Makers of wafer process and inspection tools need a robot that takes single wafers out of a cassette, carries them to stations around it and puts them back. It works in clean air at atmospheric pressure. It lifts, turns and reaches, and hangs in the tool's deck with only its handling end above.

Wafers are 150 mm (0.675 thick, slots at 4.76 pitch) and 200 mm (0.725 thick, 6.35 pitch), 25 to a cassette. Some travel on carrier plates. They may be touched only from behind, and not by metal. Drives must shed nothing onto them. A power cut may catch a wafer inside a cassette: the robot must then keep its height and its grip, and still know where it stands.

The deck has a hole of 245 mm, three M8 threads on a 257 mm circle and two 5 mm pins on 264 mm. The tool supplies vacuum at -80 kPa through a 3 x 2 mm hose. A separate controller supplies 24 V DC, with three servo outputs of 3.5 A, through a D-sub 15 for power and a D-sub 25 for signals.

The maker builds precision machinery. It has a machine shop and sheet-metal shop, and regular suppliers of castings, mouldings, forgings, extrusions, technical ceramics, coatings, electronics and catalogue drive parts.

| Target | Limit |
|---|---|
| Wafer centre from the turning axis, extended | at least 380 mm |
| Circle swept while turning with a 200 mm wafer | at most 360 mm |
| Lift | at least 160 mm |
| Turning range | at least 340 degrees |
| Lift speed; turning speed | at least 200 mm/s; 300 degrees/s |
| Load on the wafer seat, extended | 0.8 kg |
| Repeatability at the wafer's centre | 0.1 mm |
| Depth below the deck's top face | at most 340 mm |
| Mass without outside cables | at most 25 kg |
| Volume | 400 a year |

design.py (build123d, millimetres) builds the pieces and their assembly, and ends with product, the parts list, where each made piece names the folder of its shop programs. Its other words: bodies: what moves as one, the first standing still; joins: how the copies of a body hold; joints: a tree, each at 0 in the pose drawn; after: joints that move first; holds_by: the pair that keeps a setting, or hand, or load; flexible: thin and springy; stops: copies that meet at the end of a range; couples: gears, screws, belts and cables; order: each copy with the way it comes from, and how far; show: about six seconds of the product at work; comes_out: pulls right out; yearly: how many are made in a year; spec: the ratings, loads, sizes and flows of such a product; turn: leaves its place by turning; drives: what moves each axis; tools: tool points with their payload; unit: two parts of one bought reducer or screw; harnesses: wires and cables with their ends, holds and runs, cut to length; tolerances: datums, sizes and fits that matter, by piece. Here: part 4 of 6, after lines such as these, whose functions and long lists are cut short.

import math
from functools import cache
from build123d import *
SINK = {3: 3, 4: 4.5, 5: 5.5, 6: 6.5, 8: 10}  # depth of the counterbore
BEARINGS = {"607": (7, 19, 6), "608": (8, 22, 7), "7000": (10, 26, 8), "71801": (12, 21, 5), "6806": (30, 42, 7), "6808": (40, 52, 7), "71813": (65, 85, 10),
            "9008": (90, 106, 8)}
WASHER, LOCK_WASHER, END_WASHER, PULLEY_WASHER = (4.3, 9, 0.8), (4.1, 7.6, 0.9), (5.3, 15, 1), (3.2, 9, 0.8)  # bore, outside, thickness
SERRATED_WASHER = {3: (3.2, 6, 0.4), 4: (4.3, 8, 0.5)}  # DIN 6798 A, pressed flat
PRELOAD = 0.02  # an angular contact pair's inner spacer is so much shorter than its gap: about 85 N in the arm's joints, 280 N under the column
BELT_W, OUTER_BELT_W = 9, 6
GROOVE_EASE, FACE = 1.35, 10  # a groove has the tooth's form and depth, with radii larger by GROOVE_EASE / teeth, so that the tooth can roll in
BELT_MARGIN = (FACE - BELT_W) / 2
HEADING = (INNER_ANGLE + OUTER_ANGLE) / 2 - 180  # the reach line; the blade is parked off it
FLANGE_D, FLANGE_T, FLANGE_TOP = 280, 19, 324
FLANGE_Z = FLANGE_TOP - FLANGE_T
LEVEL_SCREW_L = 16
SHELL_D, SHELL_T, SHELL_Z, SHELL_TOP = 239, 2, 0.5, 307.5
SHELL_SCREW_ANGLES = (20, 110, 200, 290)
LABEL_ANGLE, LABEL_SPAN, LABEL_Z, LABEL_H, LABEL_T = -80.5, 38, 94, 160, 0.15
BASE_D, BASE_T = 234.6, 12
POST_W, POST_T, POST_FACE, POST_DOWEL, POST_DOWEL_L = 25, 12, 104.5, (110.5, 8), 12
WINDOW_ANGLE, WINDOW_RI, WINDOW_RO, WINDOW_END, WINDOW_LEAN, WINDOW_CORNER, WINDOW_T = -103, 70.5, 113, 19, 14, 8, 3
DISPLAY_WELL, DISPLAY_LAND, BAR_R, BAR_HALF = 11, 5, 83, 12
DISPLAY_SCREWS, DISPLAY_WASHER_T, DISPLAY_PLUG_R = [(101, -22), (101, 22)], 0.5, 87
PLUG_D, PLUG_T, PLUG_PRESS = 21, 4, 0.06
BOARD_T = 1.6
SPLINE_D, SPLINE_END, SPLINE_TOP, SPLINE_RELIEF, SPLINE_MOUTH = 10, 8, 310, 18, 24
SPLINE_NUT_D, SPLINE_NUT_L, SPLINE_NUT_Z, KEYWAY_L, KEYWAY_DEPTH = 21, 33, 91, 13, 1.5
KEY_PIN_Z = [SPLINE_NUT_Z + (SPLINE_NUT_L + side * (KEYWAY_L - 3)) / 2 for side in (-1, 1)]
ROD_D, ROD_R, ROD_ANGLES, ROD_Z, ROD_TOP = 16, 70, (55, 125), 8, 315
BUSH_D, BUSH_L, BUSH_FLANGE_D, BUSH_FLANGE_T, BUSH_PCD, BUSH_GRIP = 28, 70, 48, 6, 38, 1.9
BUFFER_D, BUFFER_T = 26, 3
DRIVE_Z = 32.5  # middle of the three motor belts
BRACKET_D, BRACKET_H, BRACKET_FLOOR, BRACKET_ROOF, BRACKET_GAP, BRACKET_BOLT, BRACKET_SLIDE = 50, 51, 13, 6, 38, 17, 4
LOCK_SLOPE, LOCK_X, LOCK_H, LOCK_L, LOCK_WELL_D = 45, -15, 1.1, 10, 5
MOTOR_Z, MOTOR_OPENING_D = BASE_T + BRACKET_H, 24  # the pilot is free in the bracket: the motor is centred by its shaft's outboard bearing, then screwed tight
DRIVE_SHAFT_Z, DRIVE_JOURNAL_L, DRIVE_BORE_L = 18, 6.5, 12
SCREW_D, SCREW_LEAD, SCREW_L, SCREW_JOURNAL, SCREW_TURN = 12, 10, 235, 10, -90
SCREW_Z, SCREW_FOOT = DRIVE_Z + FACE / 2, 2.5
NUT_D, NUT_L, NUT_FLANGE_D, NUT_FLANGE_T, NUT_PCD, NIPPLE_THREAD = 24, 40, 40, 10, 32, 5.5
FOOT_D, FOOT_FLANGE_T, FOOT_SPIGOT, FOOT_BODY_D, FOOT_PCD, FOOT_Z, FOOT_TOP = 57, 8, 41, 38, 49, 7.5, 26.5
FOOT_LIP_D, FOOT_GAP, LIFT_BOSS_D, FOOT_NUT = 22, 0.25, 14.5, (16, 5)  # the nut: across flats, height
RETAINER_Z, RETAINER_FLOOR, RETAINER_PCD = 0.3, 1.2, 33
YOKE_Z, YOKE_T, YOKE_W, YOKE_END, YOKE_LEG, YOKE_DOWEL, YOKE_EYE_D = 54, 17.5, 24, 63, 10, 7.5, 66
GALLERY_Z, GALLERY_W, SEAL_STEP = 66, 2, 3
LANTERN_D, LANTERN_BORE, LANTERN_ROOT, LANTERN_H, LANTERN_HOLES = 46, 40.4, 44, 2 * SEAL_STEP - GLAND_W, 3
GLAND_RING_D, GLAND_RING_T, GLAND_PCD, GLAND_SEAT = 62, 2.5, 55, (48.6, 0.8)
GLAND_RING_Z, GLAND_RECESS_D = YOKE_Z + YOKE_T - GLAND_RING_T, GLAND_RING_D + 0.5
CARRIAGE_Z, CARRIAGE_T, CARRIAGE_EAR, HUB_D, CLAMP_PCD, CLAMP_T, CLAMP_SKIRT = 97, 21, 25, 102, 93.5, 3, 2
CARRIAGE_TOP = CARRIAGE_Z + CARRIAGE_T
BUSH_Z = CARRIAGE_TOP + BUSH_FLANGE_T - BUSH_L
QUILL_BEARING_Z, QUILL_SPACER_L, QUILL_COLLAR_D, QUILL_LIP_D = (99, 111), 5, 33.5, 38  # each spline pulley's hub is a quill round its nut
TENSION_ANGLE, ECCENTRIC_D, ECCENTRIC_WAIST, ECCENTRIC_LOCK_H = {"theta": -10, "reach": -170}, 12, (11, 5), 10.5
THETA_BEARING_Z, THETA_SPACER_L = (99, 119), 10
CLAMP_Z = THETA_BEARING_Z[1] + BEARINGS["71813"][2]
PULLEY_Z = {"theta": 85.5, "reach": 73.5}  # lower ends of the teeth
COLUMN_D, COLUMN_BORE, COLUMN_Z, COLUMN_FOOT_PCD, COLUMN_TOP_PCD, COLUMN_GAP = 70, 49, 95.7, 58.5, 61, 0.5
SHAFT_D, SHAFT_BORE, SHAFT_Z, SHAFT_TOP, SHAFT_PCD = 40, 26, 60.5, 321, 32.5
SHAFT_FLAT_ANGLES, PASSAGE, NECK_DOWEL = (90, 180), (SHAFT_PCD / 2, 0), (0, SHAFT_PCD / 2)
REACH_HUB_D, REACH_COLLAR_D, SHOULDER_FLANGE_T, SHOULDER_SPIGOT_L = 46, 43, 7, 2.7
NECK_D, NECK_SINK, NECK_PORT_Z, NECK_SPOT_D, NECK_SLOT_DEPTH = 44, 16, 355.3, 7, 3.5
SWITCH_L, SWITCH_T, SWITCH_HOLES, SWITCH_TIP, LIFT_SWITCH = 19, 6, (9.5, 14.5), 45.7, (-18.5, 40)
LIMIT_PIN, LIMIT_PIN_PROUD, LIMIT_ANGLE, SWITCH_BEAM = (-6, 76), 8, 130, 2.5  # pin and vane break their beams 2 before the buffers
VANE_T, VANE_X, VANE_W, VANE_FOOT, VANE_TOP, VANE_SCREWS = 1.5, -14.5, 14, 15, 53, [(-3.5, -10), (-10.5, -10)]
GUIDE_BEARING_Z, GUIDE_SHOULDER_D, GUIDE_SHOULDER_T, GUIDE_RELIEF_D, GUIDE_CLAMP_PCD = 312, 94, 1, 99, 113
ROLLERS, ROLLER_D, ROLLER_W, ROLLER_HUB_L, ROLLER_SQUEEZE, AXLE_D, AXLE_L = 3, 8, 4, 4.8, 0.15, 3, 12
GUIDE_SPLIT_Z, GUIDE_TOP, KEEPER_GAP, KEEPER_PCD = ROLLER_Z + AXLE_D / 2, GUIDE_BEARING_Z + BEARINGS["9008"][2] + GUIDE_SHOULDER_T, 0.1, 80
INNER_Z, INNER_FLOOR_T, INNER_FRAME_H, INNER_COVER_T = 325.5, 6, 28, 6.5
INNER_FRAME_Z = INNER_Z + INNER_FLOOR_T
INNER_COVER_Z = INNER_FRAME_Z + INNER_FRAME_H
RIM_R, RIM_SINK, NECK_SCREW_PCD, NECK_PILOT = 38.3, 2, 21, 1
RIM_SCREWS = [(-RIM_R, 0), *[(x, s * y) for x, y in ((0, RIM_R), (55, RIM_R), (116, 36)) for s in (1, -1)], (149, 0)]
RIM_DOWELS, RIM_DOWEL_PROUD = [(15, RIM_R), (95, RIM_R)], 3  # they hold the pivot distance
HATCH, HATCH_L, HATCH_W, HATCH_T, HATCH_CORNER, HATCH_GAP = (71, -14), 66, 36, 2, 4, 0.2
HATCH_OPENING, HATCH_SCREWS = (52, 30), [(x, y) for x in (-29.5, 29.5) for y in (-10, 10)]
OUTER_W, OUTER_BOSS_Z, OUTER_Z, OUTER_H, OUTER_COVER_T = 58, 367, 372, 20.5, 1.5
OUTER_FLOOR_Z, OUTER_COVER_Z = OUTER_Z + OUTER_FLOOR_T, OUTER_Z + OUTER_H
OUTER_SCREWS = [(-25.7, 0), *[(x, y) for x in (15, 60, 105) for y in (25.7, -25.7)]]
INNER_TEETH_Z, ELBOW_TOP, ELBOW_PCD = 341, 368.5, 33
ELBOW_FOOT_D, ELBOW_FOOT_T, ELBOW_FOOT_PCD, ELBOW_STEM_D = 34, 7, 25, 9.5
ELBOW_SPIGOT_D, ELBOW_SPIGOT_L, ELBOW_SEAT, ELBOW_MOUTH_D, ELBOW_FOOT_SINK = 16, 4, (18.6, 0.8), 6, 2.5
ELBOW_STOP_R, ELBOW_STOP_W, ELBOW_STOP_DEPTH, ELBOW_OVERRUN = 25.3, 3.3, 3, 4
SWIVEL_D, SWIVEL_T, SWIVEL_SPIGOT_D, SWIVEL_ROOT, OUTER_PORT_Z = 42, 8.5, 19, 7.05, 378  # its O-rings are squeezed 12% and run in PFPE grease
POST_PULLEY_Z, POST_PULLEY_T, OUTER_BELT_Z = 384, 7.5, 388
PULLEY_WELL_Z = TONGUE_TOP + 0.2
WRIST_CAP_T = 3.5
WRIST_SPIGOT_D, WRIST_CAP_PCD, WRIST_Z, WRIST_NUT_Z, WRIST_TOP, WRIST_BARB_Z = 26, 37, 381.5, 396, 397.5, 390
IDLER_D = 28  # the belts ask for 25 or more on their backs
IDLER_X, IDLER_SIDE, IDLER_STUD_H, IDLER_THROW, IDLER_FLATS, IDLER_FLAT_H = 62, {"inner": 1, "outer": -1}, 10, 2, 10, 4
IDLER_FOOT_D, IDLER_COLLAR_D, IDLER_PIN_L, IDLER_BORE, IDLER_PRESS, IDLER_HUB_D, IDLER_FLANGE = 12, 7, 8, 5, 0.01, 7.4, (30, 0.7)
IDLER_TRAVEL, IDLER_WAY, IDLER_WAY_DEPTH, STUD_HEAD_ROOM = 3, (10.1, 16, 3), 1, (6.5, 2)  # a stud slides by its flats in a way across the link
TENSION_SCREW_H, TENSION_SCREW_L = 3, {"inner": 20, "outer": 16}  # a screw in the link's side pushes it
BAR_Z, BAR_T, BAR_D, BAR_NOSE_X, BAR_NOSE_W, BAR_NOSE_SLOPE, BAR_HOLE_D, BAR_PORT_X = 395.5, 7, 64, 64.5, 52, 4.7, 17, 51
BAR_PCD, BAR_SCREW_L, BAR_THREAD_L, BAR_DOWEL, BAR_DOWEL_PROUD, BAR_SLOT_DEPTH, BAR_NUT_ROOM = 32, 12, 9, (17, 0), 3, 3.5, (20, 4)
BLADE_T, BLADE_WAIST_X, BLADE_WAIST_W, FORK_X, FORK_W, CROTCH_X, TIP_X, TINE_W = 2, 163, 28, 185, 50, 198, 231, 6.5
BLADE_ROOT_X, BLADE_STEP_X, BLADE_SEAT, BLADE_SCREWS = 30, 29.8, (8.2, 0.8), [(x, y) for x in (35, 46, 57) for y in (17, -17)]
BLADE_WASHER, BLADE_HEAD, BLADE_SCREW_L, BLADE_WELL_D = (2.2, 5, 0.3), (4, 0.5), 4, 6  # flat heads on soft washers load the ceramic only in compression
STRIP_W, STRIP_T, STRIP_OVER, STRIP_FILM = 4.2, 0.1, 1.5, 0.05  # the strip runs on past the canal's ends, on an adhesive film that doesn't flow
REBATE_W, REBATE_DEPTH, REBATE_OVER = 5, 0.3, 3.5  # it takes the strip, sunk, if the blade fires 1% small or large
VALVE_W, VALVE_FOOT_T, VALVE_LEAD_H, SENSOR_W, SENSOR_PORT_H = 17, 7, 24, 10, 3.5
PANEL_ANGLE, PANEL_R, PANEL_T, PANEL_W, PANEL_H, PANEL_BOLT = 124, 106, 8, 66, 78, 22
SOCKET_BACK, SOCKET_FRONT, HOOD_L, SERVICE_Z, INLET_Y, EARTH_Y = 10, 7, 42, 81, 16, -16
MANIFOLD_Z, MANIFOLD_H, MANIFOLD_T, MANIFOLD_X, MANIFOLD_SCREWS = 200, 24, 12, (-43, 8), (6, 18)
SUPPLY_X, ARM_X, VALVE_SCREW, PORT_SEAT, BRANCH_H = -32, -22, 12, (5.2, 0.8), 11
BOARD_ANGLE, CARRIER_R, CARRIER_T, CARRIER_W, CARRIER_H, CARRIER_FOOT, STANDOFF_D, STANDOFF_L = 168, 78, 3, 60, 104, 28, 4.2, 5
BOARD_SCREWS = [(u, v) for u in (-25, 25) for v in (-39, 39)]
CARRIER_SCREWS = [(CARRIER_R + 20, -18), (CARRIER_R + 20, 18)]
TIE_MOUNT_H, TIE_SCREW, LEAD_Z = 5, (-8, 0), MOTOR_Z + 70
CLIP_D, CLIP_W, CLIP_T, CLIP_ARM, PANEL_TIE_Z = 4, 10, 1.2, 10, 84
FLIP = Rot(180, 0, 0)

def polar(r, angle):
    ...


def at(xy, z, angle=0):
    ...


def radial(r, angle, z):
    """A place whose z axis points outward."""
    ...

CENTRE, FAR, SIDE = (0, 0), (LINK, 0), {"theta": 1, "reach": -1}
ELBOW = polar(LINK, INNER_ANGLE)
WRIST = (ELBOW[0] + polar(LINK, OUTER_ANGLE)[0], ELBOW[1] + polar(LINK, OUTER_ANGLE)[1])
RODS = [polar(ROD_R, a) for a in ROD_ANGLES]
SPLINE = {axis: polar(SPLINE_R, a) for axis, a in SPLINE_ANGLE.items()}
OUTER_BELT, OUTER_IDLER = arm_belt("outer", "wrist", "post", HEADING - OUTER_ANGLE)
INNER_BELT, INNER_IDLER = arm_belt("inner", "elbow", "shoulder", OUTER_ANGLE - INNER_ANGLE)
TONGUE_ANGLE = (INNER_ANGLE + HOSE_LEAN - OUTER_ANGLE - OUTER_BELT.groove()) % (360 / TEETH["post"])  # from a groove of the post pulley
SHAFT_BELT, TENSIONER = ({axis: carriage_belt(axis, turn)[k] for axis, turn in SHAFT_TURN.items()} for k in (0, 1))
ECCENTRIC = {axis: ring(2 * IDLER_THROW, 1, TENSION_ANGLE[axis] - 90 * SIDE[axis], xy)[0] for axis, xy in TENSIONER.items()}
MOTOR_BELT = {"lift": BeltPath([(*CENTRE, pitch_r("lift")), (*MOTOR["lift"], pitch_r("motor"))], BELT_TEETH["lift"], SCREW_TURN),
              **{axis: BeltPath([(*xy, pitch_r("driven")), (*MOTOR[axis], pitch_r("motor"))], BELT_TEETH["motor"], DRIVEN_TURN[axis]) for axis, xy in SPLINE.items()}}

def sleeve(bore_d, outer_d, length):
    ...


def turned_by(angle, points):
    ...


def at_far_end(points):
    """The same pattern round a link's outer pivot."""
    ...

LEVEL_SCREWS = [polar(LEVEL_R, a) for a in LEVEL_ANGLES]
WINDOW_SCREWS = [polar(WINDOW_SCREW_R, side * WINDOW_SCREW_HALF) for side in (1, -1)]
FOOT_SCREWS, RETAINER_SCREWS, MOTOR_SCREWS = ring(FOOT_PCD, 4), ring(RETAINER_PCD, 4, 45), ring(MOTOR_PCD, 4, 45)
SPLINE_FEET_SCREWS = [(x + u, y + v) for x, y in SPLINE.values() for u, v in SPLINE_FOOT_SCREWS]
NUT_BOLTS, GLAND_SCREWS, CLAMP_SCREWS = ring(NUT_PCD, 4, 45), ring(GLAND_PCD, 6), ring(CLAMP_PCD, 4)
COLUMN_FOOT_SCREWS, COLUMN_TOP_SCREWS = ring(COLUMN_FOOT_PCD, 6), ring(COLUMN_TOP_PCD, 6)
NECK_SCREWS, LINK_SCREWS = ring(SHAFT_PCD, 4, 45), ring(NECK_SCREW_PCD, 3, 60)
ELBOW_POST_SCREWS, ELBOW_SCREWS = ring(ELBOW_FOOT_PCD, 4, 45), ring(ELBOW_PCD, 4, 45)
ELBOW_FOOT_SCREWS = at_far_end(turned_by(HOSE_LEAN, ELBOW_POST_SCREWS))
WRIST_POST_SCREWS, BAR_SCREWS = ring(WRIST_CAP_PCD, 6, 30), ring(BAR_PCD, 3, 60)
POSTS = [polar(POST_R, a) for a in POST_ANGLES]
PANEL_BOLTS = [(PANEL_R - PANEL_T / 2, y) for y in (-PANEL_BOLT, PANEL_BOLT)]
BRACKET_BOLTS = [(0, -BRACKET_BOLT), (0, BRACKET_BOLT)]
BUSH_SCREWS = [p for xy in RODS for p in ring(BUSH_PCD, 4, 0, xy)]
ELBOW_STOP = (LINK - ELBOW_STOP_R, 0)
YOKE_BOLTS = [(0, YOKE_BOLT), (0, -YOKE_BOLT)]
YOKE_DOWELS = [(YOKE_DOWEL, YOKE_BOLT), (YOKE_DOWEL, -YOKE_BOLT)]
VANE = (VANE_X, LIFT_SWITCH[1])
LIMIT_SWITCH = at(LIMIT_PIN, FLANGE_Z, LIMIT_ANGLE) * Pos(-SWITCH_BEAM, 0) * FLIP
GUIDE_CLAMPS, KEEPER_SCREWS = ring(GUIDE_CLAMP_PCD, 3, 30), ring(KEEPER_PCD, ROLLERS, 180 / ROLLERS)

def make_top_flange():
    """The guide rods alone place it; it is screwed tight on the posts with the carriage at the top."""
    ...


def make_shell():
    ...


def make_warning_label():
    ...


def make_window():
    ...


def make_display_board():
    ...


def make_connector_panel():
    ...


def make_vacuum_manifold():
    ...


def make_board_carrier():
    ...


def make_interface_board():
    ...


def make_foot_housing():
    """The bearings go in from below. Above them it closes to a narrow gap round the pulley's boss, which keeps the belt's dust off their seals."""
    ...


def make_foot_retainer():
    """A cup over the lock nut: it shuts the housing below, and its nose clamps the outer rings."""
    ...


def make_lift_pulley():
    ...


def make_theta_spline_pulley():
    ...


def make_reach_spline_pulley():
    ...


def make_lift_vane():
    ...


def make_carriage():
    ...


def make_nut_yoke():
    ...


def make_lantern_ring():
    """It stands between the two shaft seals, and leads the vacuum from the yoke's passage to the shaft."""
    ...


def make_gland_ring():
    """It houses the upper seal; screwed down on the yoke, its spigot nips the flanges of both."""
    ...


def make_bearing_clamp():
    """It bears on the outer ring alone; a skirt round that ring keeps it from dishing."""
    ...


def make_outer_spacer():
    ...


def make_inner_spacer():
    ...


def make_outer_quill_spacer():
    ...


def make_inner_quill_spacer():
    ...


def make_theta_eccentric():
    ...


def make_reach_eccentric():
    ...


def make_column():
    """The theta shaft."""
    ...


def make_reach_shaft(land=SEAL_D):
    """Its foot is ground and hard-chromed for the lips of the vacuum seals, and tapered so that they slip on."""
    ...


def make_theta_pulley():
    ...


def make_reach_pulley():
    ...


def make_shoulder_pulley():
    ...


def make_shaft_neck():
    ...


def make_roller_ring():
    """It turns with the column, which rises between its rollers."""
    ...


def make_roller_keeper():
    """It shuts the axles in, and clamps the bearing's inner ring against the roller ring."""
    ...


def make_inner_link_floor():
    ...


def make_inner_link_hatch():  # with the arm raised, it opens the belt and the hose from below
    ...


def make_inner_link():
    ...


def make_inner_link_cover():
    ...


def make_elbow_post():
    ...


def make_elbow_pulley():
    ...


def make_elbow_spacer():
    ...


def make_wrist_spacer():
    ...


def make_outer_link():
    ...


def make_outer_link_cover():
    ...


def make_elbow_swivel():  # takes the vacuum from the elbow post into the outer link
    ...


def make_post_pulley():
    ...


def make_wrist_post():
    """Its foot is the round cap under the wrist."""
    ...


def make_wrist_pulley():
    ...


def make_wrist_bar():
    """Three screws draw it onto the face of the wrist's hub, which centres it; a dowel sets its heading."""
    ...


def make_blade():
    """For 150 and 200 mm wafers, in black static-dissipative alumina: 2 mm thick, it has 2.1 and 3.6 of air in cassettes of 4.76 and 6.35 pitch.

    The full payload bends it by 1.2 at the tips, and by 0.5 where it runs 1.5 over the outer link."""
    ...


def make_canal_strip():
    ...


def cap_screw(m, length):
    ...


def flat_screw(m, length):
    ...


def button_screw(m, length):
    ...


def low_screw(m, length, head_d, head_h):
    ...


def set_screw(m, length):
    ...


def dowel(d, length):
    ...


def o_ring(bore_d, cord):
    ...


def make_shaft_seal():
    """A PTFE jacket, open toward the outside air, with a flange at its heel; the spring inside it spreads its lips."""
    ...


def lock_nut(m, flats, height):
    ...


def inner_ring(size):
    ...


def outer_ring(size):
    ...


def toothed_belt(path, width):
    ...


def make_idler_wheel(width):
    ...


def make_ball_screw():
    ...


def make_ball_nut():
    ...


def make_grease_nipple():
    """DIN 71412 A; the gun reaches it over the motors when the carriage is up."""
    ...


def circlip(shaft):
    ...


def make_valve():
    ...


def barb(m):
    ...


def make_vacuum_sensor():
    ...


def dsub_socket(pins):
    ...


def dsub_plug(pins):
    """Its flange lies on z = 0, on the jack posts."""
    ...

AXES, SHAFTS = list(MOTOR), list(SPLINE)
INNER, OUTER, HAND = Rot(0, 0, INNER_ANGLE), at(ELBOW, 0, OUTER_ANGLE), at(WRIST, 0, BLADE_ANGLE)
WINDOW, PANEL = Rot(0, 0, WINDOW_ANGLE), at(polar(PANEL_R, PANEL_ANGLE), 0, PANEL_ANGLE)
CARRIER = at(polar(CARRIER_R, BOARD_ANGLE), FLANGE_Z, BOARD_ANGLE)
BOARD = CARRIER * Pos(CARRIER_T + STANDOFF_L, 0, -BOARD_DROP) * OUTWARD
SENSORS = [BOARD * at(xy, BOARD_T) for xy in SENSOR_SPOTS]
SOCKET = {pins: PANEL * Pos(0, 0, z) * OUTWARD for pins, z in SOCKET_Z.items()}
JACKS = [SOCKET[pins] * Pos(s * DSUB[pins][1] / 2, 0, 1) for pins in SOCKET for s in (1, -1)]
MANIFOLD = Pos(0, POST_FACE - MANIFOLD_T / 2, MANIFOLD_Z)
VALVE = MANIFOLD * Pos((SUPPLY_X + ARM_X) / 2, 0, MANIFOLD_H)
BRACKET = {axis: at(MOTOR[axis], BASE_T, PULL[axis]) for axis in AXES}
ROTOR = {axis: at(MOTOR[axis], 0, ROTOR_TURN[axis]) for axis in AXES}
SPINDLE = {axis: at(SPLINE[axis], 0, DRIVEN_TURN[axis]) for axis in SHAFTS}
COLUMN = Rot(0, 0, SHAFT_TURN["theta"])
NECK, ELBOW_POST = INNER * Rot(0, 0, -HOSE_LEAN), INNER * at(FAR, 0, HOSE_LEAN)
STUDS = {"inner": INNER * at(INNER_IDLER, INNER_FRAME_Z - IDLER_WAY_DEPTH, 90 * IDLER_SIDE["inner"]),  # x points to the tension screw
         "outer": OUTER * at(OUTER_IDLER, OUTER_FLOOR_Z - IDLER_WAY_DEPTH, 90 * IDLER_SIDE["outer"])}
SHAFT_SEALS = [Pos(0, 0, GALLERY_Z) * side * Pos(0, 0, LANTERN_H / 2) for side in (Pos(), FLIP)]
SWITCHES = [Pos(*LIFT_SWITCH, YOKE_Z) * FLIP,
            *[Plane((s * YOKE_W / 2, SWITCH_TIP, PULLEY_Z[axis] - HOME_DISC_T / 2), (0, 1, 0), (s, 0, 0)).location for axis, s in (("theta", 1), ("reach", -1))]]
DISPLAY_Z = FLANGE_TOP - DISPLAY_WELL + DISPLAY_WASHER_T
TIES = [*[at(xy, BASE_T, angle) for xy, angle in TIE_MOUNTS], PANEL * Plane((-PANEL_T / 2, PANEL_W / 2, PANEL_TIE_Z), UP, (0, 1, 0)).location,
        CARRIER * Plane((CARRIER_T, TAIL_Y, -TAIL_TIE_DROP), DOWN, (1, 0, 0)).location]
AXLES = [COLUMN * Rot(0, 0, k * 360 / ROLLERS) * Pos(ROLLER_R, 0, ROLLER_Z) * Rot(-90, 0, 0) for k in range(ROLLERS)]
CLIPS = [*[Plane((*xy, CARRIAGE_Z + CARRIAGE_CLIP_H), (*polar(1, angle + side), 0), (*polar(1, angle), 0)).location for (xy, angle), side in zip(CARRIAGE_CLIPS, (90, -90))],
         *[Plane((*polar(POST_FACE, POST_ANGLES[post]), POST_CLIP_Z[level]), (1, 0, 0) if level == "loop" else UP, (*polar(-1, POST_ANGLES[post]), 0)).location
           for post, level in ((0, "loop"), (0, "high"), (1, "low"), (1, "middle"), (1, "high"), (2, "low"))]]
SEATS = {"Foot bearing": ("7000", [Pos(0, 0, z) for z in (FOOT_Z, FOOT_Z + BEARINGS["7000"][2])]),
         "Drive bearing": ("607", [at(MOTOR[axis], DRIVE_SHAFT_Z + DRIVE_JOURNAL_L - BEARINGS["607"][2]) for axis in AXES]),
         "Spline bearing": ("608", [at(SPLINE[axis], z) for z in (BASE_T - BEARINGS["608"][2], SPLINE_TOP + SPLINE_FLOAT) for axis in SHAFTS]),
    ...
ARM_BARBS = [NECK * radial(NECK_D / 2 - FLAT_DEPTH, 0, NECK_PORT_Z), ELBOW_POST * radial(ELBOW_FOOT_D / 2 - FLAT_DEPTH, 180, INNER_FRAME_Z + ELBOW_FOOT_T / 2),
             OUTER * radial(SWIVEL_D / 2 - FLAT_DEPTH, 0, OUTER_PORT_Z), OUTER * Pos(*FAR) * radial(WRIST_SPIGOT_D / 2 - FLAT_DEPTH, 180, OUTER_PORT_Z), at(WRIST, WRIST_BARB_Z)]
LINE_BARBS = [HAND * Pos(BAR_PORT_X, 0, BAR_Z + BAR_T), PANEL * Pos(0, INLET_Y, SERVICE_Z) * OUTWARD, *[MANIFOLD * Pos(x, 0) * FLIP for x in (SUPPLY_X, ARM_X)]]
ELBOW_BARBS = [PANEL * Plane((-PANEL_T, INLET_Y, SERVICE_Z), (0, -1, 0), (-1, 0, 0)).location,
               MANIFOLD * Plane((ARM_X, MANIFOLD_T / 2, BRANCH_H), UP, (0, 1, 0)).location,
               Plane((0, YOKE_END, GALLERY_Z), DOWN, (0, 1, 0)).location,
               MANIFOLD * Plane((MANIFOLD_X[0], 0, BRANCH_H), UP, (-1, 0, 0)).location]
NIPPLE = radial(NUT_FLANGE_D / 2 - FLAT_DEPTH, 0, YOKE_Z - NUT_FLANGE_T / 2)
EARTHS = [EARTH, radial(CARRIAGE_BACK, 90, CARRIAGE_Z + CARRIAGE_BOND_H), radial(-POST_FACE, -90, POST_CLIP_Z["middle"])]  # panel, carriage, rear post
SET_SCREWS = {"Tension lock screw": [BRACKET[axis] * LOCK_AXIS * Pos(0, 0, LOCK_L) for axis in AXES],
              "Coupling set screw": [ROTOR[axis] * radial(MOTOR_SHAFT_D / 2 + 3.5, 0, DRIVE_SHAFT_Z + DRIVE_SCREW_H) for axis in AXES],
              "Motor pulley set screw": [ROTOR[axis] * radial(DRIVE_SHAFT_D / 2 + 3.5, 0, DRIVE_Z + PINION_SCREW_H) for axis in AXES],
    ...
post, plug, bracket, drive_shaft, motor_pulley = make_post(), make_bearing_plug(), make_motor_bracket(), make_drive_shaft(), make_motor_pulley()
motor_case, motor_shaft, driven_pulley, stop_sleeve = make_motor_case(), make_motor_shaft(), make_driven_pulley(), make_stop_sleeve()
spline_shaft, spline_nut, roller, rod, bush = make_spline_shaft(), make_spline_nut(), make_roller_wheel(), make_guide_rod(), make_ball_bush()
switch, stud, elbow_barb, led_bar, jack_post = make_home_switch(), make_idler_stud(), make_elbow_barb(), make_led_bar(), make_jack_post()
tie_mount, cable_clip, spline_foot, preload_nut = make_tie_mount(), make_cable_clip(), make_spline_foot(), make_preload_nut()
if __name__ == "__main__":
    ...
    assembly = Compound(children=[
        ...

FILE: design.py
        Pos(0, 0, FLANGE_Z) * make_top_flange(),  # Top flange-1
        *[at(xy, FLANGE_TOP - SINK[6]) * cap_screw(6, 25) for xy in POSTS],  # Flange screw
        *[at(xy, FLANGE_Z + LEVEL_SCREW_L) * set_screw(5, LEVEL_SCREW_L) for xy in LEVEL_SCREWS],  # Levelling screw
        *[at(xy, FLANGE_TOP - PLUG_T) * plug for xy in SPLINE.values()],  # Bearing plug
        *[place * inner_ring("9008") for place in SEATS["Guide bearing"][1]],  # Guide bearing inner
        *[place * outer_ring("9008") for place in SEATS["Guide bearing"][1]],  # Guide bearing outer
        *[at(xy, GUIDE_BEARING_Z) * FLIP * sleeve(*WASHER) for xy in GUIDE_CLAMPS],  # Guide clamp washer
        *[at(xy, GUIDE_BEARING_Z - WASHER[2]) * FLIP * button_screw(4, 8) for xy in GUIDE_CLAMPS],  # Guide clamp screw
        COLUMN * Pos(0, 0, GUIDE_SPLIT_Z) * make_roller_ring(),  # Roller ring-1
        COLUMN * Pos(0, 0, GUIDE_SPLIT_Z + KEEPER_GAP) * make_roller_keeper(),  # Roller keeper-1
        *[COLUMN * at(xy, GUIDE_TOP) * flat_screw(3, 10) for xy in KEEPER_SCREWS],  # Keeper screw
        *[place * Pos(0, 0, -AXLE_L / 2) * dowel(AXLE_D, AXLE_L) for place in AXLES],  # Roller axle
        *[place * Pos(0, 0, -ROLLER_HUB_L / 2) * sleeve(AXLE_D, 4.4, ROLLER_HUB_L) for place in AXLES],  # Guide roller hub
        *[place * roller for place in AXLES],  # Guide roller wheel
        WINDOW * Pos(0, 0, FLANGE_TOP - WINDOW_T) * make_window(),  # Window-1
        *[WINDOW * at(xy, FLANGE_TOP - WINDOW_T / 2) * cap_screw(2, 6) for xy in WINDOW_SCREWS],  # Window screw
        *[WINDOW * at(xy, DISPLAY_Z - DISPLAY_WASHER_T) * sleeve(2.7, 6, DISPLAY_WASHER_T) for xy in DISPLAY_SCREWS],  # Display washer
        WINDOW * Pos(0, 0, DISPLAY_Z) * make_display_board(),  # Display board-1
        *[WINDOW * at(polar(BAR_R, a), DISPLAY_Z + BOARD_T, a) * led_bar for a in (-BAR_HALF, BAR_HALF)],  # LED bar
        *[WINDOW * at(xy, DISPLAY_Z + BOARD_T) * button_screw(2.5, 6) for xy in DISPLAY_SCREWS],  # Display screw
        Pos(0, 0, SHELL_Z) * make_shell(),  # Shell-1
        *[radial(SHELL_D / 2, a, BASE_T / 2) * sleeve(*SERRATED_WASHER[3]) for a in SHELL_SCREW_ANGLES],  # Shell washer
        *[radial(SHELL_D / 2 + SERRATED_WASHER[3][2], a, BASE_T / 2) * button_screw(3, 8) for a in SHELL_SCREW_ANGLES],  # Shell screw
        at(CENTRE, LABEL_Z, LABEL_ANGLE - LABEL_SPAN / 2) * make_warning_label(),  # Warning label-1
        PANEL * Pos(0, 0, BASE_T) * make_connector_panel(),  # Connector panel-1
        *[at(xy, SINK[4]) * FLIP * cap_screw(4, 16) for xy in turned_by(PANEL_ANGLE, PANEL_BOLTS)],  # Panel screw
        SOCKET[25] * dsub_socket(25),  # Signal socket-1
        SOCKET[15] * dsub_socket(15),  # Power socket-1
        *[place * jack_post for place in JACKS],  # Jack post
        SOCKET[25] * Pos(0, 0, SOCKET_FRONT) * dsub_plug(25),  # Signal plug-1
        SOCKET[15] * Pos(0, 0, SOCKET_FRONT) * dsub_plug(15),  # Power plug-1
        *[place * Pos(0, 0, 12) * cap_screw(3, 10) for place in JACKS],  # Plug screw
        *[place * sleeve(*SERRATED_WASHER[4]) for place in EARTHS],  # Earth washer
        *[place * Pos(0, 0, SERRATED_WASHER[4][2]) * button_screw(4, 8) for place in EARTHS],  # Earth screw
        MANIFOLD * make_vacuum_manifold(),  # Vacuum manifold-1
        *[radial(MANIFOLD_T - POST_FACE, -90, MANIFOLD_Z + z) * cap_screw(4, 20) for z in MANIFOLD_SCREWS],  # Manifold screw
        VALVE * make_valve(),  # Vacuum valve-1
        *[VALVE * Pos(s * VALVE_SCREW, 0, VALVE_FOOT_T) * cap_screw(3, 12) for s in (1, -1)],  # Valve screw
        *[MANIFOLD * Pos(x, 0, MANIFOLD_H - PORT_SEAT[1] / 2) * o_ring(3, 1) for x in (SUPPLY_X, ARM_X)],  # Port O-ring
        NECK * Pos(*PASSAGE, SHAFT_TOP + PORT_SEAT[1] / 2) * o_ring(3, 1),  # Port O-ring-3
        *[place * barb(5) for place in LINE_BARBS],  # Line barb
        *[place * barb(3) for place in ARM_BARBS],  # Arm barb
        *[place * elbow_barb for place in ELBOW_BARBS],  # Angle barb
        CARRIER * make_board_carrier(),  # Board carrier-1
        *[at(xy, FLANGE_Z - CARRIER_T) * FLIP * button_screw(4, 8) for xy in turned_by(BOARD_ANGLE, CARRIER_SCREWS)],  # Carrier screw
        *[BOARD * at(xy, -CARRIER_T - STANDOFF_L) * sleeve(3, STANDOFF_D, CARRIER_T + STANDOFF_L) for xy in BOARD_SCREWS],  # Standoff
        BOARD * make_interface_board(),  # Interface board-1
        *[place * make_vacuum_sensor() for place in SENSORS],  # Vacuum sensor
        *[BOARD * at(xy, BOARD_T) * button_screw(3, 8) for xy in BOARD_SCREWS],  # Board screw
        *[BRACKET[axis] * bracket for axis in AXES],  # Motor bracket
        *[BRACKET[axis] * at(xy, SINK[5] - BASE_T) * FLIP * cap_screw(5, 14) for axis in AXES for xy in BRACKET_BOLTS],  # Bracket bolt
        *[place * set_screw(4, LOCK_L) for place in SET_SCREWS["Tension lock screw"]],  # Tension lock screw

        BRACKET["lift"] * Pos(0, 0, BRACKET_H) * motor_case,  # Lift motor case-1
        ROTOR["lift"] * Pos(0, 0, MOTOR_Z) * motor_shaft,  # Lift motor shaft-1
        *[BRACKET[axis] * Pos(0, 0, BRACKET_H) * motor_case for axis in SHAFTS],  # Arm motor case
        *[ROTOR[axis] * Pos(0, 0, MOTOR_Z) * motor_shaft for axis in SHAFTS],  # Arm motor shaft
        *[BRACKET[axis] * at(xy, BRACKET_H - BRACKET_ROOF) * FLIP * cap_screw(3, 10) for axis in AXES for xy in MOTOR_SCREWS],  # Motor screw
        *[ROTOR[axis] * Pos(0, 0, DRIVE_SHAFT_Z) * drive_shaft for axis in AXES],  # Drive shaft
        *[place * set_screw(4, 4) for place in SET_SCREWS["Coupling set screw"]],  # Coupling set screw
        *[ROTOR[axis] * Pos(0, 0, DRIVE_Z) * motor_pulley for axis in AXES],  # Motor pulley
        *[place * set_screw(4, 4) for place in SET_SCREWS["Motor pulley set screw"]],  # Motor pulley set screw
        *[place * inner_ring("607") for place in SEATS["Drive bearing"][1]],  # Drive bearing inner
        *[place * outer_ring("607") for place in SEATS["Drive bearing"][1]],  # Drive bearing outer
        Pos(0, 0, DRIVE_Z - BELT_W / 2) * toothed_belt(MOTOR_BELT["lift"], BELT_W),  # Lift motor belt-1
        Pos(0, 0, DRIVE_Z - BELT_W / 2) * toothed_belt(MOTOR_BELT["theta"], BELT_W),  # Theta motor belt-1
        Pos(0, 0, DRIVE_Z - BELT_W / 2) * toothed_belt(MOTOR_BELT["reach"], BELT_W),  # Reach motor belt-1
        Pos(0, 0, FOOT_Z) * make_foot_housing(),  # Foot housing-1
        *[at(xy, BASE_T + FOOT_FLANGE_T) * cap_screw(4, 16) for xy in FOOT_SCREWS],  # Foot housing screw
        Pos(0, 0, RETAINER_Z) * make_foot_retainer(),  # Foot retainer-1
        *[at(xy, RETAINER_Z) * FLIP * flat_screw(3, 16) for xy in RETAINER_SCREWS],  # Retainer screw
        *[place * inner_ring("7000") for place in SEATS["Foot bearing"][1]],  # Foot bearing inner
        *[place * outer_ring("7000") for place in SEATS["Foot bearing"][1]],  # Foot bearing outer
        Pos(0, 0, FOOT_Z - FOOT_NUT[1]) * lock_nut(SCREW_JOURNAL, *FOOT_NUT),  # Foot lock nut-1
        at(CENTRE, SCREW_Z, SCREW_TURN) * make_ball_screw(),  # Ball screw-1
        Pos(0, 0, SCREW_Z + SCREW_L) * sleeve(*END_WASHER),  # End washer-1
        Pos(0, 0, SCREW_Z + SCREW_L + END_WASHER[2]) * button_screw(5, 8),  # End washer screw-1
        Pos(0, 0, YOKE_Z) * make_ball_nut(),  # Ball nut-1
        NIPPLE * make_grease_nipple(),  # Grease nipple-1
        *[at(xy, YOKE_Z - NUT_FLANGE_T) * FLIP * sleeve(*LOCK_WASHER) for xy in NUT_BOLTS],  # Ball nut lock washer
        *[at(xy, YOKE_Z - NUT_FLANGE_T - LOCK_WASHER[2]) * FLIP * cap_screw(4, 16) for xy in NUT_BOLTS],  # Ball nut bolt
        at(CENTRE, DRIVE_Z - FACE / 2, SCREW_TURN) * make_lift_pulley(),  # Lift pulley-1
        *[SPINDLE[axis] * Pos(0, 0, DRIVE_Z - FACE / 2) * driven_pulley for axis in SHAFTS],  # Driven pulley
        *[place * set_screw(4, 6) for place in SET_SCREWS["Pulley set screw"]],  # Pulley set screw
        *[at(xy, 0) * spline_foot for xy in SPLINE.values()],  # Spline foot
        *[at(xy, 0) * FLIP * flat_screw(3, 8) for xy in SPLINE_FEET_SCREWS],  # Spline foot screw
        *[SPINDLE[axis] * Pos(0, 0, BASE_T) * spline_shaft for axis in SHAFTS],  # Spline shaft
        *[SPINDLE[axis] * Pos(0, 0, SPLINE_NUT_Z) * spline_nut for axis in SHAFTS],  # Spline nut
        *[SPINDLE[axis] * radial(SPLINE_NUT_D / 2 - KEYWAY_DEPTH, 0, z) * dowel(3, 5) for axis in SHAFTS for z in KEY_PIN_Z],  # Key pin
        *[place * inner_ring("6806") for place in SEATS["Quill bearing"][1]],  # Quill bearing inner
        *[place * outer_ring("6806") for place in SEATS["Quill bearing"][1]],  # Quill bearing outer
        *[at(SPLINE[axis], QUILL_BEARING_Z[1] - QUILL_SPACER_L) * make_outer_quill_spacer() for axis in SHAFTS],  # Outer quill spacer
        *[at(SPLINE[axis], QUILL_BEARING_Z[1] - QUILL_SPACER_L) * make_inner_quill_spacer() for axis in SHAFTS],  # Inner quill spacer
        *[SPINDLE[axis] * Pos(0, 0, CARRIAGE_TOP) * circlip(BEARINGS["6806"][0]) for axis in SHAFTS],  # Quill circlip
        *[place * set_screw(3, 4) for place in SET_SCREWS["Quill lock screw"]],  # Quill lock screw
        *[place * inner_ring("608") for place in SEATS["Spline bearing"][1]],  # Spline bearing inner
        *[place * outer_ring("608") for place in SEATS["Spline bearing"][1]],  # Spline bearing outer
        *[SPINDLE[axis] * Pos(0, 0, BASE_T - BEARINGS["608"][2]) * FLIP * circlip(SPLINE_END) for axis in SHAFTS],  # Circlip
        SPINDLE["theta"] * Pos(0, 0, PULLEY_Z["theta"]) * make_theta_spline_pulley(),  # Theta spline pulley-1
        SPINDLE["reach"] * Pos(0, 0, PULLEY_Z["reach"]) * make_reach_spline_pulley(),  # Reach spline pulley-1
        at(ECCENTRIC["theta"], CARRIAGE_TOP, TENSION_ANGLE["theta"] + 90) * make_theta_eccentric(),  # Theta eccentric-1
        at(ECCENTRIC["reach"], CARRIAGE_TOP, TENSION_ANGLE["reach"] - 90) * make_reach_eccentric(),  # Reach eccentric-1
        *[place * set_screw(4, 6) for place in SET_SCREWS["Eccentric lock screw"]],  # Eccentric lock screw
        *[at(TENSIONER[axis], PULLEY_Z[axis]) * sleeve(4, 7, FACE) for axis in SHAFTS],  # Carriage idler hub
        *[at(TENSIONER[axis], PULLEY_Z[axis] + BELT_MARGIN) * sleeve(7.1, IDLER_D, BELT_W) for axis in SHAFTS],  # Carriage idler wheel
        *[at(TENSIONER[axis], PULLEY_Z[axis]) * FLIP * cap_screw(4, 16) for axis in SHAFTS],  # Carriage idler screw
        *[at(xy, ROD_Z) * rod for xy in RODS],  # Guide rod
        *[at(xy, 0) * FLIP * flat_screw(6, 20) for xy in RODS],  # Rod screw
        *[at(xy, BASE_T) * stop_sleeve for xy in RODS],  # Stop sleeve
        *[at(xy, z - BUFFER_T) * sleeve(ROD_D - 0.5, BUFFER_D, BUFFER_T) for z in (BUSH_Z, FLANGE_Z) for xy in RODS],  # Buffer
        at(VANE, BASE_T) * make_lift_vane(),  # Lift vane-1
        *[at(VANE, BASE_T) * at(xy, VANE_T) * button_screw(3, 8) for xy in VANE_SCREWS],  # Vane screw
        *[place * tie_mount for place in TIES],  # Tie mount
        *[place * at(TIE_SCREW, TIE_MOUNT_H) * flat_screw(3, 12) for place in TIES[:-1]],  # Tie mount screw
        TIES[-1] * at(TIE_SCREW, TIE_MOUNT_H) * flat_screw(3, 8),  # Tail screw-1
        *[place * cable_clip for place in CLIPS],  # Cable clip
        *[place * Pos(0, 0, 2 * CLIP_T) * button_screw(4, 8) for place in CLIPS],  # Cable clip screw
        Pos(0, 0, CARRIAGE_Z) * make_carriage(),  # Carriage-1
        *[at(xy, CARRIAGE_TOP) * bush for xy in RODS],  # Ball bush
        *[at(xy, CARRIAGE_TOP + BUSH_GRIP) * sleeve(*LOCK_WASHER) for xy in BUSH_SCREWS],  # Bush lock washer
        *[at(xy, CARRIAGE_TOP + BUSH_GRIP + LOCK_WASHER[2]) * cap_screw(4, 10) for xy in BUSH_SCREWS],  # Bush screw
        Pos(0, 0, YOKE_Z) * make_nut_yoke(),  # Nut yoke-1
        *[at(xy, CARRIAGE_TOP - SINK[5]) * cap_screw(5, 25) for xy in YOKE_BOLTS],  # Yoke bolt
        *[at(xy, CARRIAGE_Z - 5) * dowel(3, 12) for xy in YOKE_DOWELS],  # Yoke dowel
        *[place * switch for place in SWITCHES],  # Home switch
        *[place * Pos(x, 0, SWITCH_T) * cap_screw(2, 10) for place in SWITCHES for x in SWITCH_HOLES],  # Switch screw
        LIMIT_SWITCH * switch,  # Limit switch-1
        *[LIMIT_SWITCH * Pos(x, 0, SWITCH_T) * cap_screw(2, 10) for x in SWITCH_HOLES],  # Limit switch screw
        at(LIMIT_PIN, CARRIAGE_TOP + LIMIT_PIN_PROUD) * FLIP * dowel(2, 16),  # Flag pin-1
        *[place * Pos(0, 0, z) * inner_ring("71813") for place, z in zip(SEATS["Theta bearing"][1], (PRELOAD, 0))],  # Theta bearing inner
        *[place * outer_ring("71813") for place in SEATS["Theta bearing"][1]],  # Theta bearing outer
        Pos(0, 0, THETA_BEARING_Z[1] - THETA_SPACER_L) * make_outer_spacer(),  # Outer spacer-1
        Pos(0, 0, THETA_BEARING_Z[1] - THETA_SPACER_L + PRELOAD) * make_inner_spacer(),  # Inner spacer-1
        Pos(0, 0, CLAMP_Z) * make_bearing_clamp(),  # Bearing clamp-1
        *[at(xy, CLAMP_Z + CLAMP_T) * flat_screw(3, 12) for xy in CLAMP_SCREWS],  # Bearing clamp screw
        COLUMN * Pos(0, 0, COLUMN_Z) * make_column(),  # Column-1
        COLUMN * Pos(0, 0, PULLEY_Z["theta"]) * make_theta_pulley(),  # Theta pulley-1
        *[COLUMN * at(xy, PULLEY_Z["theta"] + SINK[3]) * FLIP * cap_screw(3, 12) for xy in COLUMN_FOOT_SCREWS],  # Theta pulley screw
        Pos(0, 0, PULLEY_Z["theta"] + BELT_MARGIN) * toothed_belt(SHAFT_BELT["theta"], BELT_W),  # Theta belt-1
        COLUMN * Pos(0, 0, FLANGE_TOP) * make_shoulder_pulley(),  # Shoulder pulley-1
        *[COLUMN * at(xy, FLANGE_TOP + SHOULDER_FLANGE_T - SINK[3]) * cap_screw(3, 10) for xy in COLUMN_TOP_SCREWS],  # Shoulder pulley screw
        *[place * inner_ring("6808") for place in SEATS["Reach bearing"][1]],  # Reach bearing inner
        *[place * outer_ring("6808") for place in SEATS["Reach bearing"][1]],  # Reach bearing outer
        INNER * Pos(0, 0, SHAFT_Z) * make_reach_shaft(),  # Reach shaft-1
        *[place * make_shaft_seal() for place in SHAFT_SEALS],  # Shaft seal
        Pos(0, 0, GALLERY_Z - LANTERN_H / 2) * make_lantern_ring(),  # Lantern ring-1
        Pos(0, 0, GLAND_RING_Z - GLAND_SEAT[1] / 2) * o_ring(LANTERN_D, 1),  # Gland O-ring-1
        Pos(0, 0, GLAND_RING_Z) * make_gland_ring(),  # Gland ring-1
        *[at(xy, GLAND_RING_Z + GLAND_RING_T) * flat_screw(2.5, 8) for xy in GLAND_SCREWS],  # Gland screw
        INNER * Pos(0, 0, PULLEY_Z["reach"]) * make_reach_pulley(),  # Reach pulley-1
        Pos(0, 0, PULLEY_Z["reach"] + BELT_MARGIN) * toothed_belt(SHAFT_BELT["reach"], BELT_W),  # Reach belt-1
        NECK * Pos(0, 0, SHAFT_TOP) * make_shaft_neck(),  # Shaft neck-1
        INNER * at(NECK_DOWEL, INNER_COVER_Z + NECK_PILOT + RIM_DOWEL_PROUD) * FLIP * dowel(3, 8),  # Neck dowel-1
        *[INNER * at(xy, INNER_COVER_Z + NECK_PILOT - NECK_SINK) * cap_screw(3, 30) for xy in NECK_SCREWS],  # Neck screw
        INNER * Pos(0, 0, INNER_Z) * make_inner_link_floor(),  # Inner link floor-1
        INNER * at(HATCH, INNER_Z) * make_inner_link_hatch(),  # Inner link hatch-1
        *[INNER * at(HATCH, INNER_Z) * Pos(*xy) * FLIP * flat_screw(2, 5) for xy in HATCH_SCREWS],  # Hatch screw
        INNER * Pos(0, 0, INNER_FRAME_Z) * make_inner_link(),  # Inner link-1
        *[INNER * at(xy, z) * dowel(3, 8) for z in (INNER_FRAME_Z - RIM_DOWEL_PROUD, INNER_COVER_Z + RIM_DOWEL_PROUD - 8) for xy in RIM_DOWELS],  # Link dowel
        INNER * Pos(0, 0, INNER_COVER_Z) * make_inner_link_cover(),  # Inner link cover-1
        *[INNER * at(xy, INNER_Z + RIM_SINK) * FLIP * cap_screw(2, 10) for xy in RIM_SCREWS],  # Floor screw
        *[INNER * at(xy, INNER_COVER_Z + INNER_COVER_T - RIM_SINK) * cap_screw(2, 10) for xy in RIM_SCREWS],  # Inner cover screw
        *[INNER * at(xy, INNER_COVER_Z + INNER_COVER_T - SINK[3]) * cap_screw(3, 10) for xy in LINK_SCREWS],  # Link screw
        INNER * Pos(0, 0, INNER_TEETH_Z + BELT_MARGIN) * toothed_belt(INNER_BELT, BELT_W),  # Inner belt-1
        *[place * stud for place in STUDS.values()],  # Idler stud
        INNER * at(INNER_IDLER, INNER_Z + STUD_HEAD_ROOM[1]) * FLIP * button_screw(3, 8),  # Stud screw-1
        OUTER * at(OUTER_IDLER, OUTER_Z) * FLIP * button_screw(3, 8),  # Stud screw-2
        *[place * set_screw(3, TENSION_SCREW_L["inner"]) for place in SET_SCREWS["Inner tension screw"]],  # Inner tension screw
        *[place * set_screw(3, TENSION_SCREW_L["outer"]) for place in SET_SCREWS["Outer tension screw"]],  # Outer tension screw
        STUDS["inner"] * Pos(0, 0, IDLER_STUD_H) * make_idler_wheel(BELT_W),  # Inner idler wheel-1
        STUDS["inner"] * Pos(0, 0, IDLER_STUD_H) * sleeve(IDLER_BORE, IDLER_HUB_D, BELT_W + 2),  # Inner idler hub-1
        STUDS["outer"] * Pos(0, 0, IDLER_STUD_H) * make_idler_wheel(OUTER_BELT_W),  # Outer idler wheel-1
        STUDS["outer"] * Pos(0, 0, IDLER_STUD_H) * sleeve(IDLER_BORE, IDLER_HUB_D, OUTER_BELT_W + 2),  # Outer idler hub-1
        ELBOW_POST * Pos(0, 0, INNER_FRAME_Z) * make_elbow_post(),  # Elbow post-1
        *[INNER * at(xy, INNER_FRAME_Z + ELBOW_FOOT_T - ELBOW_FOOT_SINK) * cap_screw(3, 10) for xy in ELBOW_FOOT_SCREWS],  # Elbow post screw
        at(ELBOW, INNER_FRAME_Z - ELBOW_SEAT[1] / 2) * o_ring(ELBOW_SPIGOT_D, 1),  # Post O-ring-1
        INNER * at(ELBOW_STOP, OUTER_BOSS_Z + ELBOW_STOP_DEPTH - 0.5) * FLIP * dowel(3, 8),  # Elbow stop pin-1
        OUTER * Pos(0, 0, INNER_TEETH_Z) * make_elbow_pulley(),  # Elbow pulley-1
        *[place * Pos(0, 0, z) * inner_ring("71801") for place, z in zip(SEATS["Arm bearing"][1], 2 * (0, -PRELOAD))],  # Arm bearing inner
        *[place * outer_ring("71801") for place in SEATS["Arm bearing"][1]],  # Arm bearing outer
        at(ELBOW, INNER_TEETH_Z + BEARINGS["71801"][2]) * make_elbow_spacer(),  # Elbow spacer-1
        at(WRIST, WRIST_Z + BEARINGS["71801"][2]) * make_wrist_spacer(),  # Wrist spacer-1
        *[at(xy, z - PRELOAD) * preload_nut for xy, z in ((ELBOW, ELBOW_TOP), (WRIST, WRIST_NUT_Z))],  # Preload nut
        OUTER * Pos(0, 0, OUTER_Z) * make_outer_link(),  # Outer link-1
        OUTER * Pos(0, 0, OUTER_COVER_Z) * make_outer_link_cover(),  # Outer link cover-1
        *[OUTER * at(xy, OUTER_COVER_Z + OUTER_COVER_T) * flat_screw(2, 5) for xy in OUTER_SCREWS],  # Outer cover screw
        OUTER * Pos(0, 0, OUTER_FLOOR_Z) * make_elbow_swivel(),  # Elbow swivel-1
        *[at(ELBOW, OUTER_PORT_Z + s * SEAL_STEP) * o_ring(7, 1.5) for s in (1, -1)],  # Swivel O-ring
        *[OUTER * at(xy, OUTER_FLOOR_Z + SWIVEL_T - SINK[3]) * cap_screw(3, 20) for xy in ELBOW_SCREWS],  # Elbow screw
        ELBOW_POST * at(CENTRE, POST_PULLEY_Z, -TONGUE_ANGLE) * make_post_pulley(),  # Post pulley-1
        at(ELBOW, PULLEY_WELL_Z) * sleeve(*PULLEY_WASHER),  # Post pulley washer-1
        at(ELBOW, PULLEY_WELL_Z + PULLEY_WASHER[2]) * button_screw(3, 6),  # Post pulley screw-1
        OUTER * Pos(0, 0, OUTER_BELT_Z - OUTER_BELT_W / 2) * toothed_belt(OUTER_BELT, OUTER_BELT_W),  # Outer belt-1
        OUTER * at(FAR, OUTER_Z) * make_wrist_post(),  # Wrist post-1
        *[OUTER * at(xy, OUTER_Z - WRIST_CAP_T) * FLIP * flat_screw(2.5, 8) for xy in at_far_end(WRIST_POST_SCREWS)],  # Wrist post screw
        at(WRIST, WRIST_Z, HEADING) * make_wrist_pulley(),  # Wrist pulley-1
        HAND * Pos(0, 0, BAR_Z) * make_wrist_bar(),  # Wrist bar-1
        *[HAND * at(xy, BAR_Z + BAR_T) * flat_screw(3, BAR_SCREW_L) for xy in BAR_SCREWS],  # Wrist bar screw
        HAND * at(BAR_DOWEL, WRIST_TOP - BAR_DOWEL_PROUD) * dowel(3, 8),  # Wrist dowel-1
        HAND * Pos(0, 0, BAR_Z) * make_blade(),  # Blade-1
        HAND * Pos(0, 0, BAR_Z + REBATE_DEPTH - STRIP_FILM - STRIP_T) * make_canal_strip(),  # Canal strip-1
        HAND * Pos(BAR_PORT_X, 0, BAR_Z + BLADE_T + BLADE_SEAT[1] / 2) * o_ring(6, 1),  # Blade O-ring-1
        *[HAND * at(xy, BAR_Z + BLADE_HEAD[1]) * sleeve(*BLADE_WASHER) for xy in BLADE_SCREWS],  # Blade washer
        *[HAND * at(xy, BAR_Z + BLADE_HEAD[1]) * FLIP * low_screw(2, BLADE_SCREW_L, *BLADE_HEAD) for xy in BLADE_SCREWS],  # Blade screw
    ])


# ================================================================ product
ALU, STAINLESS, SHEET_ALU = "aluminium 6061-T6", "stainless steel 303", "aluminium 5052-H32"
BLACK, CLEAR_ANODISED, BLACK_STEEL, BRIGHT = "black anodised", "aluminium", "blackened steel", "stainless steel"
MADE = {**dict.fromkeys(["Top flange", "Inner link floor", "Inner link hatch", "Inner link", "Inner link cover", "Outer link",
                         "Outer link cover", "Wrist bar", "Wrist pulley", "Elbow pulley"], (ALU, BLACK)),
        **dict.fromkeys(["Base plate", "Connector panel", "Post", "Motor bracket", "Carriage", "Shaft neck"], (ALU, "aluminium")),  # not anodised: they carry the earth
        **dict.fromkeys(["Vacuum manifold", "Foot housing", "Foot retainer", "Lift pulley", "Driven pulley", "Theta spline pulley",
                         "Reach spline pulley", "Stop sleeve", "Nut yoke", "Bearing clamp", "Theta pulley", "Reach pulley", "Shoulder pulley",
                         "Elbow swivel", "Post pulley", "Roller ring", "Roller keeper", "Spline foot", "Lantern ring", "Gland ring"], (ALU, CLEAR_ANODISED)),
        **dict.fromkeys(["Drive shaft", "Elbow post", "Idler stud", "Elbow spacer", "Wrist spacer", "Theta eccentric", "Reach eccentric", "Preload nut"], (STAINLESS, BRIGHT)),
        **dict.fromkeys(["Column", "Reach shaft", "Outer spacer", "Inner spacer", "Outer quill spacer", "Inner quill spacer", "Lift vane", "Canal strip"],
                        ("stainless steel 304", BRIGHT)),
        "Wrist post": ("aluminium 7075-T6", BLACK), "Blade": ("ceramic Al2O3", "black ceramic"),
        "Shell": (SHEET_ALU, "black paint"), "Board carrier": (SHEET_ALU, CLEAR_ANODISED), "Window": ("PC", "clear"),
        "Bearing plug": (ALU, "dark grey anodised"), "Display board": ("FR4", "black plastic"), "Interface board": ("FR4", "green plastic")}
STANDARD = {"Post dowel": ("ISO2338 4x12", 3), "Post screw": ("ISO4762 M5x16", 3), "Flange screw": ("ISO4762 M6x25", 3), "Window screw": ("ISO4762 M2x6", 2),
            "Display screw": ("ISO7380 M2.5x6", 2), "Shell screw": ("ISO7380 M3x8", 4), "Panel screw": ("ISO4762 M4x16", 2), "Plug screw": ("ISO4762 M3x10", 4),
            "Hatch screw": ("ISO10642 M2x5", 4), "Earth screw": ("ISO7380 M4x8", 3), "Manifold screw": ("ISO4762 M4x20", 2), "Valve screw": ("ISO4762 M3x12", 2),
            "Carrier screw": ("ISO7380 M4x8", 2), "Standoff": ("STANDOFF M3x8", 4), "Board screw": ("ISO7380 M3x8", 4), "Bracket bolt": ("ISO4762 M5x14", 6),
            "Tension lock screw": ("ISO4026 M4x10", 3), "Motor screw": ("ISO4762 M3x10", 12), "Coupling set screw": ("ISO4026 M4x4", 3),
            "Motor pulley set screw": ("ISO4026 M4x4", 3), "Foot housing screw": ("ISO4762 M4x16", 4), "Retainer screw": ("ISO10642 M3x16", 4), "Ball nut bolt": ("ISO4762 M4x16", 4),
            "Pulley set screw": ("ISO4026 M4x6", 7), "Key pin": ("ISO2338 3x5", 4), "Eccentric lock screw": ("ISO4026 M4x6", 2),
            "Carriage idler screw": ("ISO4762 M4x16", 2), "Rod screw": ("ISO10642 M6x20", 2), "Vane screw": ("ISO7380 M3x8", 2), "Bush screw": ("ISO4762 M4x10", 8),
            "Yoke bolt": ("ISO4762 M5x25", 2), "Yoke dowel": ("ISO2338 3x12", 2), "Switch screw": ("ISO4762 M2x10", 6), "Bearing clamp screw": ("ISO10642 M3x12", 4),
            "Theta pulley screw": ("ISO4762 M3x12", 6), "Shoulder pulley screw": ("ISO4762 M3x10", 6), "Neck screw": ("ISO4762 M3x30", 4),
            "Floor screw": ("ISO4762 M2x10", 8), "Inner cover screw": ("ISO4762 M2x10", 8), "Link screw": ("ISO4762 M3x10", 3),
            "Stud screw": ("ISO7380 M3x8", 2), "Elbow post screw": ("ISO4762 M3x10", 4), "Neck dowel": ("ISO2338 3x8", 1), "Quill lock screw": ("ISO4026 M3x4", 2),
            **{f"{link.capitalize()} tension screw": (f"ISO4026 M3x{length}", 1) for link, length in TENSION_SCREW_L.items()},
            "Spline foot screw": ("ISO10642 M3x8", 6), "Foot lock nut": ("ISO4035 M10x1", 1), "Outer cover screw": ("ISO10642 M2x5", 7), "Elbow screw": ("ISO4762 M3x20", 4),
            "Post pulley screw": ("ISO7380 M3x6", 1), "Wrist post screw": ("ISO10642 M2.5x8", 6), "Wrist dowel": ("ISO2338 3x8", 1),
            "Wrist bar screw": (f"ISO10642 M3x{BAR_SCREW_L}", len(BAR_SCREWS)), "Gland screw": ("ISO10642 M2.5x8", len(GLAND_SCREWS)),
            "Tie mount screw": ("ISO10642 M3x12", len(TIES) - 1), "Cable clip screw": ("ISO7380 M4x8", len(CLIPS)),
            "Display washer": ("NYLON M2.5", 2), "Link dowel": ("ISO2338 3x8", 4), "Guide clamp washer": ("ISO7089 M4", 3), "Guide clamp screw": ("ISO7380 M4x8", 3),
            "Keeper screw": ("ISO10642 M3x10", ROLLERS), "Roller axle": ("ISO2338 3x12", ROLLERS), "End washer screw": ("ISO7380 M5x8", 1),
            "Limit switch screw": ("ISO4762 M2x10", 2), "Flag pin": ("ISO2338 2x16", 1), "Tail screw": ("ISO10642 M3x8", 1), "Levelling screw": ("ISO4026 M5x16", 3)}
FINISHES = {**dict.fromkeys(["Shell screw", "Display screw", "Outer cover screw", "Wrist dowel", "Wrist bar screw", "Wrist post screw", "Levelling screw"], BLACK_STEEL),
            "Display washer": "white plastic"}
O_RINGS = {"Port O-ring": "3x1", "Post O-ring": "16x1", "Swivel O-ring": "7x1.5", "Blade O-ring": "6x1", "Gland O-ring": "46x1"}
